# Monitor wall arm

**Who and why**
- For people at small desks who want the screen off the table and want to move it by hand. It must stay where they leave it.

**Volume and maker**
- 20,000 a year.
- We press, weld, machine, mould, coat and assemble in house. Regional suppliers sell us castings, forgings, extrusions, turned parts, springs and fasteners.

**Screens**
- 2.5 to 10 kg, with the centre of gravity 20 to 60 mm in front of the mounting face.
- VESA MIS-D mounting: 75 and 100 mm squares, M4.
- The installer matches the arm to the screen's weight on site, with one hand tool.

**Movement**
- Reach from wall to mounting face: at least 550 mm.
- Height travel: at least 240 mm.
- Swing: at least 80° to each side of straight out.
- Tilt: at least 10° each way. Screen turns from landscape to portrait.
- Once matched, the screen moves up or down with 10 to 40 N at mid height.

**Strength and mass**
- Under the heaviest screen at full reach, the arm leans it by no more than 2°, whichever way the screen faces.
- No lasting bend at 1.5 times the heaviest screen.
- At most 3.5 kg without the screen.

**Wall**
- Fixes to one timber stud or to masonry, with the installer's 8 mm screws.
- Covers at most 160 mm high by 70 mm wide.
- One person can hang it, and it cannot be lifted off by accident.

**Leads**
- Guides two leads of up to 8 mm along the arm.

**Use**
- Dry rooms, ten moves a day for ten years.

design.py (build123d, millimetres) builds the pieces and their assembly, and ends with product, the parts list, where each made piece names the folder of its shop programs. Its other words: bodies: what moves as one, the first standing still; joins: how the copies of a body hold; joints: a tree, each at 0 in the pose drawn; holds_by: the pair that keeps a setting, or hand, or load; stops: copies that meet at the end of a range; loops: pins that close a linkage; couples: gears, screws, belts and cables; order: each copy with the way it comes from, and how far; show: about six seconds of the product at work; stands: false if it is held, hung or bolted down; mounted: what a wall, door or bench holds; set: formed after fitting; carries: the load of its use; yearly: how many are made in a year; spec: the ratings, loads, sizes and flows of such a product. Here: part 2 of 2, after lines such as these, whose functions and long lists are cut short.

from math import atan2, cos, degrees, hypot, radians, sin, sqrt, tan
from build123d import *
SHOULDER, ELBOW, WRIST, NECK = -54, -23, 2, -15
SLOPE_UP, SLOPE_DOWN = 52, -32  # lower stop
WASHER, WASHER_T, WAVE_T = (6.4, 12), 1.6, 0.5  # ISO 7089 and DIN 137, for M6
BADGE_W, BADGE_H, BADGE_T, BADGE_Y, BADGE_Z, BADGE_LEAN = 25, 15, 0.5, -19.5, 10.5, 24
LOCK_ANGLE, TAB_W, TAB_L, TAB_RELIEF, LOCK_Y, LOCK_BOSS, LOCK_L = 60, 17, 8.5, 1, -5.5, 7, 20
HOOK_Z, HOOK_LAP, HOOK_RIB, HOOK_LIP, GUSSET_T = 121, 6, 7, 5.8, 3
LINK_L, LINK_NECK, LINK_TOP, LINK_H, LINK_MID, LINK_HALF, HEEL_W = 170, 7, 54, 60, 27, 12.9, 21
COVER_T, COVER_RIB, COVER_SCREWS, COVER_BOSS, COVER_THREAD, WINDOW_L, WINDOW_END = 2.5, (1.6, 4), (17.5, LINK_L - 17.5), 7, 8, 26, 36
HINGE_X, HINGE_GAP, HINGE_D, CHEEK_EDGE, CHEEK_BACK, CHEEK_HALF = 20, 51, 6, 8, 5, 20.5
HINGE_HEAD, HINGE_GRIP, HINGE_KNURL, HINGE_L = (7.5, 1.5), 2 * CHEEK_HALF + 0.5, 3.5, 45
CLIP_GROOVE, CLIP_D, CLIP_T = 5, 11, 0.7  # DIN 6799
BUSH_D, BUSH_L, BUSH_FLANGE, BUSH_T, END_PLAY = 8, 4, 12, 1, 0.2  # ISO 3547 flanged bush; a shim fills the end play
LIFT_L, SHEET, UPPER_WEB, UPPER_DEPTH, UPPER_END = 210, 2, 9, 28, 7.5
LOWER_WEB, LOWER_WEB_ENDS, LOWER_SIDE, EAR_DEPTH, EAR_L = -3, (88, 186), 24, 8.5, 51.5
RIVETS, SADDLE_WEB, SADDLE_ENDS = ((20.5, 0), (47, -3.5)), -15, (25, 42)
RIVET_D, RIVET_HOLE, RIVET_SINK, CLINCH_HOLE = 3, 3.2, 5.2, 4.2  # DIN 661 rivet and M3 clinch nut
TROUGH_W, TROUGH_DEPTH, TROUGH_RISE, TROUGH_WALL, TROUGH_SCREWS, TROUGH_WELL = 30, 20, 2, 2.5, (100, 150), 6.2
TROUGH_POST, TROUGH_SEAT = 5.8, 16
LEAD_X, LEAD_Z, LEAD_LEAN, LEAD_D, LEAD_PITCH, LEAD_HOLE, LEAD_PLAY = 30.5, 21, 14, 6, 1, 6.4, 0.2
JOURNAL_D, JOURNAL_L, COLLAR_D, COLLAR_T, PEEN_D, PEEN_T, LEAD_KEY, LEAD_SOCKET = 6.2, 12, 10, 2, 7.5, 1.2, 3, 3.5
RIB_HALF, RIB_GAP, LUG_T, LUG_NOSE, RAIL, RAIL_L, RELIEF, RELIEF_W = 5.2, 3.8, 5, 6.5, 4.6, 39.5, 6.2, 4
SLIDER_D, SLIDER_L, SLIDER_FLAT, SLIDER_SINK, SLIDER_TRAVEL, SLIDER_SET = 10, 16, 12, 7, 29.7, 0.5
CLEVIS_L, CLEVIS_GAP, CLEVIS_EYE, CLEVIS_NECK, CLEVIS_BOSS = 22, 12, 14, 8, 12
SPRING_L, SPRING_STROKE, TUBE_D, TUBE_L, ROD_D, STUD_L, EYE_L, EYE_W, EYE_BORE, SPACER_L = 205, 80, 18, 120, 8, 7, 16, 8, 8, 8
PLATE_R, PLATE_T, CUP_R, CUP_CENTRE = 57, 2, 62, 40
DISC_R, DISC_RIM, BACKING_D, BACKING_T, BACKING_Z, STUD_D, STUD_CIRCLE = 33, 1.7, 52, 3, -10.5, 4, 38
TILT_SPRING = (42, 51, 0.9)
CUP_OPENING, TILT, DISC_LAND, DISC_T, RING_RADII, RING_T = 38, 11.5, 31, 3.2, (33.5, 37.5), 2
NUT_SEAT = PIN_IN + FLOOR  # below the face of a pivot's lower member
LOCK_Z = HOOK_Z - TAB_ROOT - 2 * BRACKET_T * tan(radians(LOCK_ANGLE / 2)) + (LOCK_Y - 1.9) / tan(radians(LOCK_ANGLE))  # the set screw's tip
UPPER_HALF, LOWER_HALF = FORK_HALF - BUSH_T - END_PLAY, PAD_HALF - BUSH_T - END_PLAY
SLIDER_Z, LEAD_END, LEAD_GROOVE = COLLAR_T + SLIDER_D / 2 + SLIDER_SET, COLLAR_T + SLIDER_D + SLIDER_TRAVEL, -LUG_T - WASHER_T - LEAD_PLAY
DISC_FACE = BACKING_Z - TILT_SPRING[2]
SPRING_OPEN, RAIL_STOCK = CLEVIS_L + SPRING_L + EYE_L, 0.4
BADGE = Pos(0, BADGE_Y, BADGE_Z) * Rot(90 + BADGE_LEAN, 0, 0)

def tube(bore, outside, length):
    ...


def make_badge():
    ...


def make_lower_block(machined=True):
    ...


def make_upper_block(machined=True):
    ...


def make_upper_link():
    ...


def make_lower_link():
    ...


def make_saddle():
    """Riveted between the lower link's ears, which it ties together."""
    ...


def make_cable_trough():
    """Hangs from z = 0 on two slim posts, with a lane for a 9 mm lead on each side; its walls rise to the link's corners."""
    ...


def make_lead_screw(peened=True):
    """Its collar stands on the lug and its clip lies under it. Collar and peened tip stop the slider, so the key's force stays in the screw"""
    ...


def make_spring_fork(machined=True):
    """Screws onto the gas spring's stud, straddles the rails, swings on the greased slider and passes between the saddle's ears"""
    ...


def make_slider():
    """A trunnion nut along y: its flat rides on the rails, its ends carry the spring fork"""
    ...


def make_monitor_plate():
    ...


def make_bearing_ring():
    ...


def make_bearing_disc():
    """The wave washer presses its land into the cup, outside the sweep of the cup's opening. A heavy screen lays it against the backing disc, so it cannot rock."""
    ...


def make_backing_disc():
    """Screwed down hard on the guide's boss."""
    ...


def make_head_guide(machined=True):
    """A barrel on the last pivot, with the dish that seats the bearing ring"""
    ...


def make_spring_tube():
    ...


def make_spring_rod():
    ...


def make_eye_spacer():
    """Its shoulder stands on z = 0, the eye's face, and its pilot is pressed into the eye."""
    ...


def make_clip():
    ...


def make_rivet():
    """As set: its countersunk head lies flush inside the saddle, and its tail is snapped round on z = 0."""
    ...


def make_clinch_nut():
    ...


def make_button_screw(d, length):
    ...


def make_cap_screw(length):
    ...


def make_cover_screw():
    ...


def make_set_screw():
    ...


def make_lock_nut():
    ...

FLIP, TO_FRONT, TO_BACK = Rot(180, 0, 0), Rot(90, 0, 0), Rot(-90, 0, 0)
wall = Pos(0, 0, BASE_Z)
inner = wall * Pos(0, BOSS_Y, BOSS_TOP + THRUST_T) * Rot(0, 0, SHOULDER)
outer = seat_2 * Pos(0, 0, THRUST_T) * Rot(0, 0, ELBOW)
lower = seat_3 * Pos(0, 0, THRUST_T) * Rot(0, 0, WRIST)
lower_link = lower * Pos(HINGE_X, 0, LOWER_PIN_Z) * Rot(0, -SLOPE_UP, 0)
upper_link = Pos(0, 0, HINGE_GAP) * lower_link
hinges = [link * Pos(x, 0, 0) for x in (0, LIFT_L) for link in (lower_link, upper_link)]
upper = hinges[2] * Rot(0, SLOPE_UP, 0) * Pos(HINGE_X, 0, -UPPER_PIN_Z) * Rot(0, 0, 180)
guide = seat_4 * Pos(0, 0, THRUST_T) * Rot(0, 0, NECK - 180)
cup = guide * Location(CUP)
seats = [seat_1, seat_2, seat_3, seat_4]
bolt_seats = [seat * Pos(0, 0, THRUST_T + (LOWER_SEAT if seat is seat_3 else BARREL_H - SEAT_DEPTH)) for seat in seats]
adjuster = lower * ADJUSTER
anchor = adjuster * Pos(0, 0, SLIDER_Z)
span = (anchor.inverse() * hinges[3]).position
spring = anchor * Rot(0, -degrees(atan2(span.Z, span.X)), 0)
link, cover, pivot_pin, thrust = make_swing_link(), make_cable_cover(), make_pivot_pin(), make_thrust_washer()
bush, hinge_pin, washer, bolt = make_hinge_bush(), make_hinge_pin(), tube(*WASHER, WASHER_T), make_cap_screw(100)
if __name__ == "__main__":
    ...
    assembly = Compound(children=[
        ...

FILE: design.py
        wall * Pos(0, LOCK_Y, LOCK_Z - LOCK_L) * FLIP * make_set_screw(),  # Set screw-1
        wall * Pos(0, BADGE_T, 0) * BADGE * make_badge(),  # Badge-1
        *[place * link for place in (inner, outer)],  # Swing link
        *[place * Pos(0, 0, LINK_NECK) * cover for place in (inner, outer)],  # Cable cover

        *[place * Pos(x, 0, LINK_NECK) * FLIP * make_cover_screw() for place in (inner, outer) for x in COVER_SCREWS],  # Cover screw
        *[place * pivot_pin for place in seats],  # Pivot pin
        *[place * thrust for place in seats],  # Thrust washer
        *[place * Pos(0, 0, -NUT_SEAT) * FLIP * make_lock_nut() for place in seats],  # Pivot nut
        *[place * washer for place in bolt_seats],  # Nylon washer
        *[place * Pos(0, 0, WASHER_T) * washer for place in bolt_seats],  # Steel washer
        *[place * Pos(0, 0, 2 * WASHER_T) * tube(*WASHER, WAVE_T) for place in bolt_seats],  # Wave washer
        *[bolt_seats[i] * Pos(0, 0, 2 * WASHER_T + WAVE_T) * bolt for i in (0, 1, 3)],  # Pivot bolt
        bolt_seats[2] * Pos(0, 0, 2 * WASHER_T + WAVE_T) * make_cap_screw(120),  # Long pivot bolt-1
        lower * make_lower_block(),  # Lower block-1
        upper * make_upper_block(),  # Upper block-1
        lower_link * make_lower_link(),  # Lower link-1
        upper_link * make_upper_link(),  # Upper link-1
        *[place * side * Pos(0, 0, half) * bush for place, half in zip(hinges, 2 * (LOWER_HALF, UPPER_HALF)) for side in (TO_FRONT, TO_BACK)],  # Hinge bush
        *[place * side * Pos(0, 0, half + BUSH_T) * tube(HINGE_D + 0.2, BUSH_FLANGE, END_PLAY) for place, half in zip(hinges, 2 * (LOWER_HALF, UPPER_HALF)) for side in (TO_FRONT, TO_BACK)],  # Hinge shim
        *[place * TO_FRONT * Pos(0, 0, CHEEK_HALF) * hinge_pin for place in hinges],  # Hinge pin
        *[place * TO_BACK * Pos(0, 0, HINGE_GRIP - CHEEK_HALF) * make_clip() for place in hinges],  # Hinge clip
        lower_link * make_saddle(),  # Saddle-1
        *[lower_link * Pos(x, 0, z) * side * Pos(0, 0, LOWER_HALF) * make_rivet() for x, z in RIVETS for side in (TO_FRONT, TO_BACK)],  # Saddle rivet
        *[lower_link * Pos(x, 0, LOWER_WEB + SHEET) * make_clinch_nut() for x in TROUGH_SCREWS],  # Clinch nut
        lower_link * Pos(0, 0, LOWER_WEB) * make_cable_trough(),  # Cable trough-1
        *[lower_link * Pos(x, 0, LOWER_WEB - TROUGH_SEAT) * FLIP * make_button_screw(3, 20) for x in TROUGH_SCREWS],  # Trough screw
        adjuster * Pos(0, 0, -LUG_T - WASHER_T) * washer,  # Lead washer-1
        adjuster * make_lead_screw(),  # Lead screw-1
        adjuster * Pos(0, 0, LEAD_GROOVE - CLIP_T) * Rot(0, 0, 180) * make_clip(),  # Lead clip-1
        anchor * make_slider(),  # Slider-1
        spring * make_spring_fork(),  # Spring fork-1
        spring * Pos(CLEVIS_L, 0, 0) * Rot(0, 90, 0) * make_spring_tube(),  # Gas spring tube-1
        spring * Pos(span.length, 0, 0) * make_spring_rod(),  # Gas spring rod-1
        *[hinges[3] * side * Pos(0, 0, EYE_W / 2) * make_eye_spacer() for side in (TO_FRONT, TO_BACK)],  # Eye spacer
        guide * make_head_guide(),  # Head guide-1
        cup * make_bearing_ring(),  # Bearing ring-1
        cup * make_monitor_plate(),  # Monitor plate-1
        cup * make_bearing_disc(),  # Bearing disc-1
        cup * Pos(0, 0, DISC_FACE) * tube(*TILT_SPRING),  # Tilt spring-1
        cup * Pos(0, 0, BACKING_Z) * make_backing_disc(),  # Backing disc-1
        cup * Pos(0, 0, BACKING_Z + BACKING_T) * washer,  # Tilt washer-1
        cup * Pos(0, 0, BACKING_Z + BACKING_T + WASHER_T) * make_button_screw(6, 16),  # Tilt screw-1
    ])


def point(place, x=0, y=0, z=0):
    return [round(v, 3) for v in (place * Pos(x, y, z)).position]


def way(place, x, y, z):
    return [round(v, 6) for v in ((place * Pos(x, y, z)).position - place.position).normalized()]


def copies(name, *numbers):
    return [f"{name}-{n}" for n in numbers]


def put(names, source, travel):
    return {"put": [names] if isinstance(names, str) else names, "from": source, "travel": travel}


def stack(n):
    """What a pivot's lower member carries."""
    return [f"{name}-{n}" for name in ("Pivot pin", "Thrust washer", "Pivot nut", "Nylon washer", "Steel washer", "Wave washer")] + [BOLTS[n - 1]]


def hardware(*numbers):
    return [copy for name in ("Hinge pin", "Hinge clip") for copy in copies(name, *numbers)]


def pinned(n):
    """Slides in a hinge's two shims, from below at the lower link and from above at the upper one, then pins it."""
    return [put(copies("Hinge shim", 2 * n - 1, 2 * n), DOWN if n % 2 else UP, 20), put(f"Hinge pin-{n}", NEAR, 60), put(f"Hinge clip-{n}", way(lower_link, -1, 0, 0), 15)]


def mounted(n, member):
    """Sets a member on pivot n and bolts it down."""
    return [put(f"Thrust washer-{n}", UP, 90), put(member, UP, 110), *[put(f"{kind} washer-{n}", UP, 30) for kind in ("Nylon", "Steel", "Wave")],
            put(f"Pivot nut-{n}", DOWN if n > 1 else [0, 1, 0], 60), put(BOLTS[n - 1], UP, 130)]


def hinge(name, on, moves, place, axis, **more):
    return {"name": name, "type": "hinge", "on": on, "moves": moves, "at": point(place), "axis": axis, **more}


UP, DOWN, NEAR, FAR, AHEAD = [0, 0, 1], [0, 0, -1], way(lower, 0, -1, 0), way(lower, 0, 1, 0), way(lower, 1, 0, 0)
UNDER, FACE = way(lower_link, 0, 0, -1), way(cup, 0, 0, 1)
LEAD, UNSCREW, OFF_RAILS = way(adjuster, 0, 0, 1), way(adjuster, 0, 0, -1), way(adjuster, 1, 0, 0)
BOLTS = ["Pivot bolt-1", "Pivot bolt-2", "Long pivot bolt-1", "Pivot bolt-3"]
SWING, DROP = 90, SLOPE_DOWN - SLOPE_UP  # to where the inner link meets the base, and to the lift's lower stop
TURNS = [360 * (SLIDER_SET - SLIDER_TRAVEL) / LEAD_PITCH, 360 * SLIDER_SET / LEAD_PITCH]
CAST, COAT, ZINC, STRIP, STRONG, ACETAL = "aluminium A380", "black paint", "zinc steel", "steel DC01", "structural steel S355", "acetal (POM)"
# The gas spring is charged to order
GAS_SPRING = f"gas spring {ROD_D}/{TUBE_D} with friction brake, any position, {SPRING_L} long, stroke {SPRING_STROKE}, M6 stud and {EYE_L} mm eye, 550 N, friction 180 N"
MADE = {
    "Base": (CAST, COAT), "Swing link": (CAST, COAT), "Lower block": (CAST, COAT), "Upper block": (CAST, COAT), "Head guide": (CAST, COAT), "Spring fork": (CAST, "aluminium"),
    "Upper link": (STRONG, COAT), "Lower link": (STRONG, COAT), "Wall bracket": (STRONG, ZINC),
    "Monitor plate": (STRIP, COAT), "Saddle": (STRONG, ZINC), "Backing disc": (STRONG, ZINC), "Badge": ("aluminium 5052-H32", "aluminium"),
    "Pivot pin": ("alloy steel 42CrMo4", "blackened steel"), "Hinge pin": ("bolt steel 23MnB4", "blackened steel"),
    "Cable cover": ("PP", "black plastic"),  # bears the grease and surplus adhesive of the pivots beside it
    "Cable trough": ("ABS", "black plastic"), "Thrust washer": ("phosphor bronze", "tin"),
    "Bearing ring": ("HDPE", "black plastic"), "Bearing disc": (ACETAL, "#d8d8d8 plastic")}  # the ring is of a high-molecular-weight bearing grade
BLACK = {"Pivot bolt": "ISO4762 M6x100", "Long pivot bolt": "ISO4762 M6x120", "Trough screw": "ISO7380 M3x20", "Cover screw": "ISO10642 M3x8",
         "Set screw": f"ISO4026 M5x{LOCK_L}", "Hinge clip": f"DIN6799 {CLIP_GROOVE}", "Wave washer": "DIN137 M6"}
BRIGHT = {"Tilt screw": "ISO7380 M6x16", "Tilt washer": "ISO7089 M6", "Lead clip": f"DIN6799 {CLIP_GROOVE}", "Pivot nut": "ISO7040 M6", "Steel washer": "ISO7089 M6",
          "Lead washer": "ISO7089 M6", "Clinch nut": "CLINCH M3"}

product = {
    "name": "Monitor wall arm",
    "yearly": 20000,

    "pieces": {
        **{name: {"folder": name.lower().replace(" ", "_"), "material": material, "finish": finish} for name, (material, finish) in MADE.items()},
        **{name: {"bought": size, "finish": "blackened steel"} for name, size in BLACK.items()},
        **{name: {"bought": size, "finish": ZINC} for name, size in BRIGHT.items()},
        "Nylon washer": {"bought": "NYLON M6"},
        "Slider": {"folder": "slider", "material": "free-cutting steel 11SMnPb30", "finish": ZINC,
                   "threads": [{"male": False, "d": LEAD_D, "pitch": LEAD_PITCH, "from": [0, 0, -SLIDER_D / 2], "to": [0, 0, SLIDER_D / 2]}]},
        "Lead screw": {"folder": "lead_screw", "material": "bolt steel 23MnB4", "finish": ZINC, "set": True,
                       "threads": [{"male": True, "d": LEAD_D, "pitch": LEAD_PITCH, "from": [0, 0, LEAD_END], "to": [0, 0, COLLAR_T + LEAD_PITCH]}]},
        "Gas spring tube": {"bought": GAS_SPRING, "material": "steel", "finish": COAT, "grams": 100,
                            "threads": [{"male": True, "d": 6, "pitch": 1, "from": [0, 0, -STUD_L], "to": [0, 0, 0]}]},
        "Gas spring rod": {"bought": GAS_SPRING, "material": "steel", "finish": "chrome", "grams": 55},
        "Hinge bush": {"bought": f"flanged bush ISO 3547, steel-backed PTFE, {HINGE_D} x {BUSH_D} x {BUSH_L}", "material": "steel", "finish": "steel", "grams": 1},
        "Hinge shim": {"bought": f"shim washer DIN 988, {HINGE_D} x {BUSH_FLANGE} x {END_PLAY}", "material": "steel", "finish": "steel", "grams": 0.1},  # thickness picked at assembly
        "Saddle rivet": {"bought": f"countersunk solid rivet DIN 661, {RIVET_D} x 8", "material": "steel", "finish": "blackened steel", "grams": 0.5, "set": True},
        "Tilt spring": {"bought": "wave spring washer for 52 mm bearings, 42 x 51 x 0.5, 4 waves, 2.2 free, 120 N at 0.9", "material": "spring steel", "finish": "blackened steel", "grams": 3},
        "Eye spacer": {"bought": f"nylon shoulder spacer 6.1 x {BUSH_FLANGE} x {SPACER_L}, pilot {EYE_BORE} x 4", "material": "PA6", "finish": "black plastic", "grams": 1}},
    "bodies": {
        "base": ["Base-1", "Wall bracket-1", "Set screw-1", "Badge-1", *stack(1)],
        "inner link": ["Swing link-1", "Cable cover-1", *copies("Cover screw", 1, 2), *stack(2)],
        "outer link": ["Swing link-2", "Cable cover-2", *copies("Cover screw", 3, 4), *stack(3)],
        "lower block": ["Lower block-1", "Lead washer-1", *hardware(1, 2), *copies("Hinge shim", 1, 2, 3, 4)],
        "upper link": ["Upper link-1", *copies("Hinge bush", 3, 4, 7, 8)],
        "lower link": ["Lower link-1", *copies("Hinge bush", 1, 2, 5, 6), "Saddle-1", *copies("Saddle rivet", 1, 2, 3, 4),
                       "Cable trough-1", *copies("Clinch nut", 1, 2), *copies("Trough screw", 1, 2)],
        "upper block": ["Upper block-1", *hardware(3, 4), *copies("Hinge shim", 5, 6, 7, 8), *stack(4)],
        "lead screw": ["Lead screw-1", "Lead clip-1"],
        "slider": ["Slider-1"],
        "spring tube": ["Gas spring tube-1", "Spring fork-1"],
        "spring rod": ["Gas spring rod-1", *copies("Eye spacer", 1, 2)],
        "head": ["Head guide-1", "Bearing ring-1", "Bearing disc-1", "Tilt spring-1", "Backing disc-1", "Tilt washer-1", "Tilt screw-1"],
        "plate": ["Monitor plate-1"]},
    "joins": [
        ["Badge-1", "Base-1", "glue"],
        ["Tilt screw-1", "Head guide-1", "glue"],  # tightened to 5 N m, with thread locker
        *[[spacer, "Gas spring rod-1", "press"] for spacer in copies("Eye spacer", 1, 2)],
        *[[f"Pivot pin-{n}", member, "glue"] for n, member in enumerate(("Base-1", "Swing link-1", "Swing link-2", "Upper block-1"), 1)],  # retaining compound
        *[[rivet, "Lower link-1", "stake"] for rivet in copies("Saddle rivet", 1, 2, 3, 4)],
        *[[nut, "Lower link-1", "press"] for nut in copies("Clinch nut", 1, 2)],
        *[[f"Hinge pin-{n}", block, "press"] for n, block in enumerate(2 * ["Lower block-1"] + 2 * ["Upper block-1"], 1)],  # knurled, in the near cheek only
        *[[f"Hinge bush-{n}", link, "press"] for n, link in enumerate(2 * (2 * ["Lower link-1"] + 2 * ["Upper link-1"]), 1)]],
    "joints": [
        # The upright pivots hold mostly by their loaded pins' friction; bolt and wave washer add the drag of the pair named
        # Elbow, wrist and pan have no stop: in use the wall, the monitor or a neighbouring link ends their travel
        hinge("shoulder", "base", "inner link", inner, UP, range=[-90 - SHOULDER - SWING, -90 - SHOULDER + SWING], holds_by=["Thrust washer-1", "Swing link-1"]),
        hinge("elbow", "inner link", "outer link", outer, UP, holds_by=["Thrust washer-2", "Swing link-2"]),
        hinge("wrist", "outer link", "lower block", lower, UP, holds_by=["Thrust washer-3", "Lower block-1"]),
        # The gas spring balances 2 to 11 kg, as the lead screw sets it, and its own brake holds what is left
        hinge("lift", "lower block", "upper link", hinges[1], NEAR, range=[DROP, 0], holds_by=["Gas spring rod-1", "Gas spring tube-1"]),
        hinge("lower hinge", "lower block", "lower link", hinges[0], NEAR),
        hinge("level", "upper link", "upper block", hinges[3], NEAR),
        # The weight is best set with the arm level; a 3 mm key also reaches the lead screw at the lower stop, through the saddle's notch
        hinge("weight", "lower block", "lead screw", adjuster, LEAD, range=TURNS, after={"lift": -SLOPE_UP, "shoulder": 0, "elbow": 0, "wrist": 0}, holds_by=["Lead screw-1", "Slider-1"]),
        {"name": "anchor", "type": "slide", "on": "lower block", "moves": "slider", "at": point(anchor), "axis": LEAD, "range": [-SLIDER_SET, SLIDER_TRAVEL - SLIDER_SET]},  # from collar to peened tip
        hinge("trunnion", "slider", "spring tube", anchor, NEAR),
        {"name": "stroke", "type": "slide", "on": "spring tube", "moves": "spring rod", "at": point(spring, CLEVIS_L + TUBE_L), "axis": way(spring, 1, 0, 0),
         "range": [round(SPRING_OPEN - SPRING_STROKE - span.length, 1), round(SPRING_OPEN - span.length, 1)]},
        hinge("pan", "upper block", "head", guide, UP, holds_by=["Thrust washer-4", "Head guide-1"]),
        {"name": "screen", "type": "ball", "on": "head", "moves": "plate", "at": point(cup, z=CUP_CENTRE), "axis": FACE, "range": [-TILT, TILT], "holds_by": ["Bearing disc-1", "Monitor plate-1"]}],
    "loops": [{"between": ["lower link", "upper block"], "at": point(hinges[2]), "axis": NEAR}, {"between": ["spring rod", "upper block"], "at": point(hinges[3]), "axis": NEAR}],
    "couples": [{"follows": "anchor", "drive": "weight", "ratio": -LEAD_PITCH / 360, "between": ["Slider-1", "Lead screw-1"]}],
    "stops": [{"joint": "lift", "at": 0, "between": ["Upper link-1", "Upper block-1"]}, {"joint": "lift", "at": DROP, "between": ["Upper link-1", "Lower block-1"]}],
    "order": [
        {"group": "upper channel", "steps": [{"put": ["Upper link-1"]}, put(copies("Hinge bush", 3, 7), NEAR, 10), put(copies("Hinge bush", 4, 8), FAR, 10)]},
        {"group": "lower channel", "steps": [
            {"put": ["Lower link-1"]}, put(copies("Hinge bush", 1, 5), NEAR, 10), put(copies("Hinge bush", 2, 6), FAR, 10), put(copies("Clinch nut", 1, 2), [-v for v in UNDER], 30),
            put("Saddle-1", UNDER, 30), put(copies("Saddle rivet", 1, 3), FAR, 9), put(copies("Saddle rivet", 2, 4), NEAR, 9),
            put("Cable trough-1", UNDER, 20), put(copies("Trough screw", 1, 2), UNDER, 30)]},
        {"group": "spring", "steps": [
            {"put": ["Spring fork-1"]}, put("Slider-1", NEAR, 25), put("Lead screw-1", UNSCREW, 55),
            put(["Gas spring tube-1", "Gas spring rod-1"], way(spring, 1, 0, 0), 15), put("Eye spacer-1", NEAR, 10), put("Eye spacer-2", FAR, 10)]},
        # A fixture on the eye's spacers holds the gas spring 6 mm in for the last two pins
        {"group": "lift arm", "steps": [
            {"put": ["Lower block-1"]}, {"put": ["@spring"], "path": [[(JOURNAL_L + 1) * v for v in LEAD], [40 * v for v in OFF_RAILS]]},
            put("Lead washer-1", UNSCREW, 20), put("Lead clip-1", OFF_RAILS, 15),
            put("@lower channel", AHEAD, 90), *pinned(1), put("@upper channel", UP, 110), *pinned(2),
            put("Upper block-1", AHEAD, 40), *pinned(3), *pinned(4), put("Pivot pin-4", UP, 45)]},
        {"group": "head", "steps": [{"put": ["Head guide-1"]}, *[put(f"{name}-1", FACE, 40) for name in (
            "Bearing ring", "Monitor plate", "Bearing disc", "Tilt spring", "Backing disc", "Tilt washer", "Tilt screw")]]},
        {"group": "arm", "steps": [
            {"put": ["Base-1"]}, put("Badge-1", [0, -1, 0], 10), put("Pivot pin-1", UP, 110), *mounted(1, "Swing link-1"), put("Pivot pin-2", UP, 45), *mounted(2, "Swing link-2"),
            put("Pivot pin-3", UP, 45), *mounted(3, "@lift arm"), *mounted(4, "@head"),
            put(copies("Cable cover", 1, 2), DOWN, 15), put(copies("Cover screw", 1, 2, 3, 4), DOWN, 15)]},
        {"put": ["Wall bracket-1"]}, {"put": ["@arm"], "path": [[0, 0, HOOK_LAP + 1], [0, -30, 0]]}, put("Set screw-1", DOWN, 25)],
    "show": [{"move": {"lift": DROP + 10, "screen.tilt": 10}, "seconds": 1.5}, {"move": {"shoulder": 40, "elbow": -80, "pan": 40}, "seconds": 1.5},
             {"move": {"lift": -30, "screen.tilt": 0, "screen.turn": 90}, "seconds": 1.5}, {"move": {"shoulder": 0, "elbow": 0, "pan": 0, "lift": 0, "screen.turn": 0}, "seconds": 1.5}],
    "carries": [{"on": ["Monitor plate-1"], "newtons": 108}],  # an 11 kg monitor on its own four M4 screws, its weight at the cup's centre
    "spec": {"mates": [["Monitor plate-1", "VESA 100"], ["Monitor plate-1", "VESA 75"]]},
    "stands": False,
    "mounted": ["Wall bracket-1"],  # on the installer's two lag screws and 16 mm washers, which are left out
}
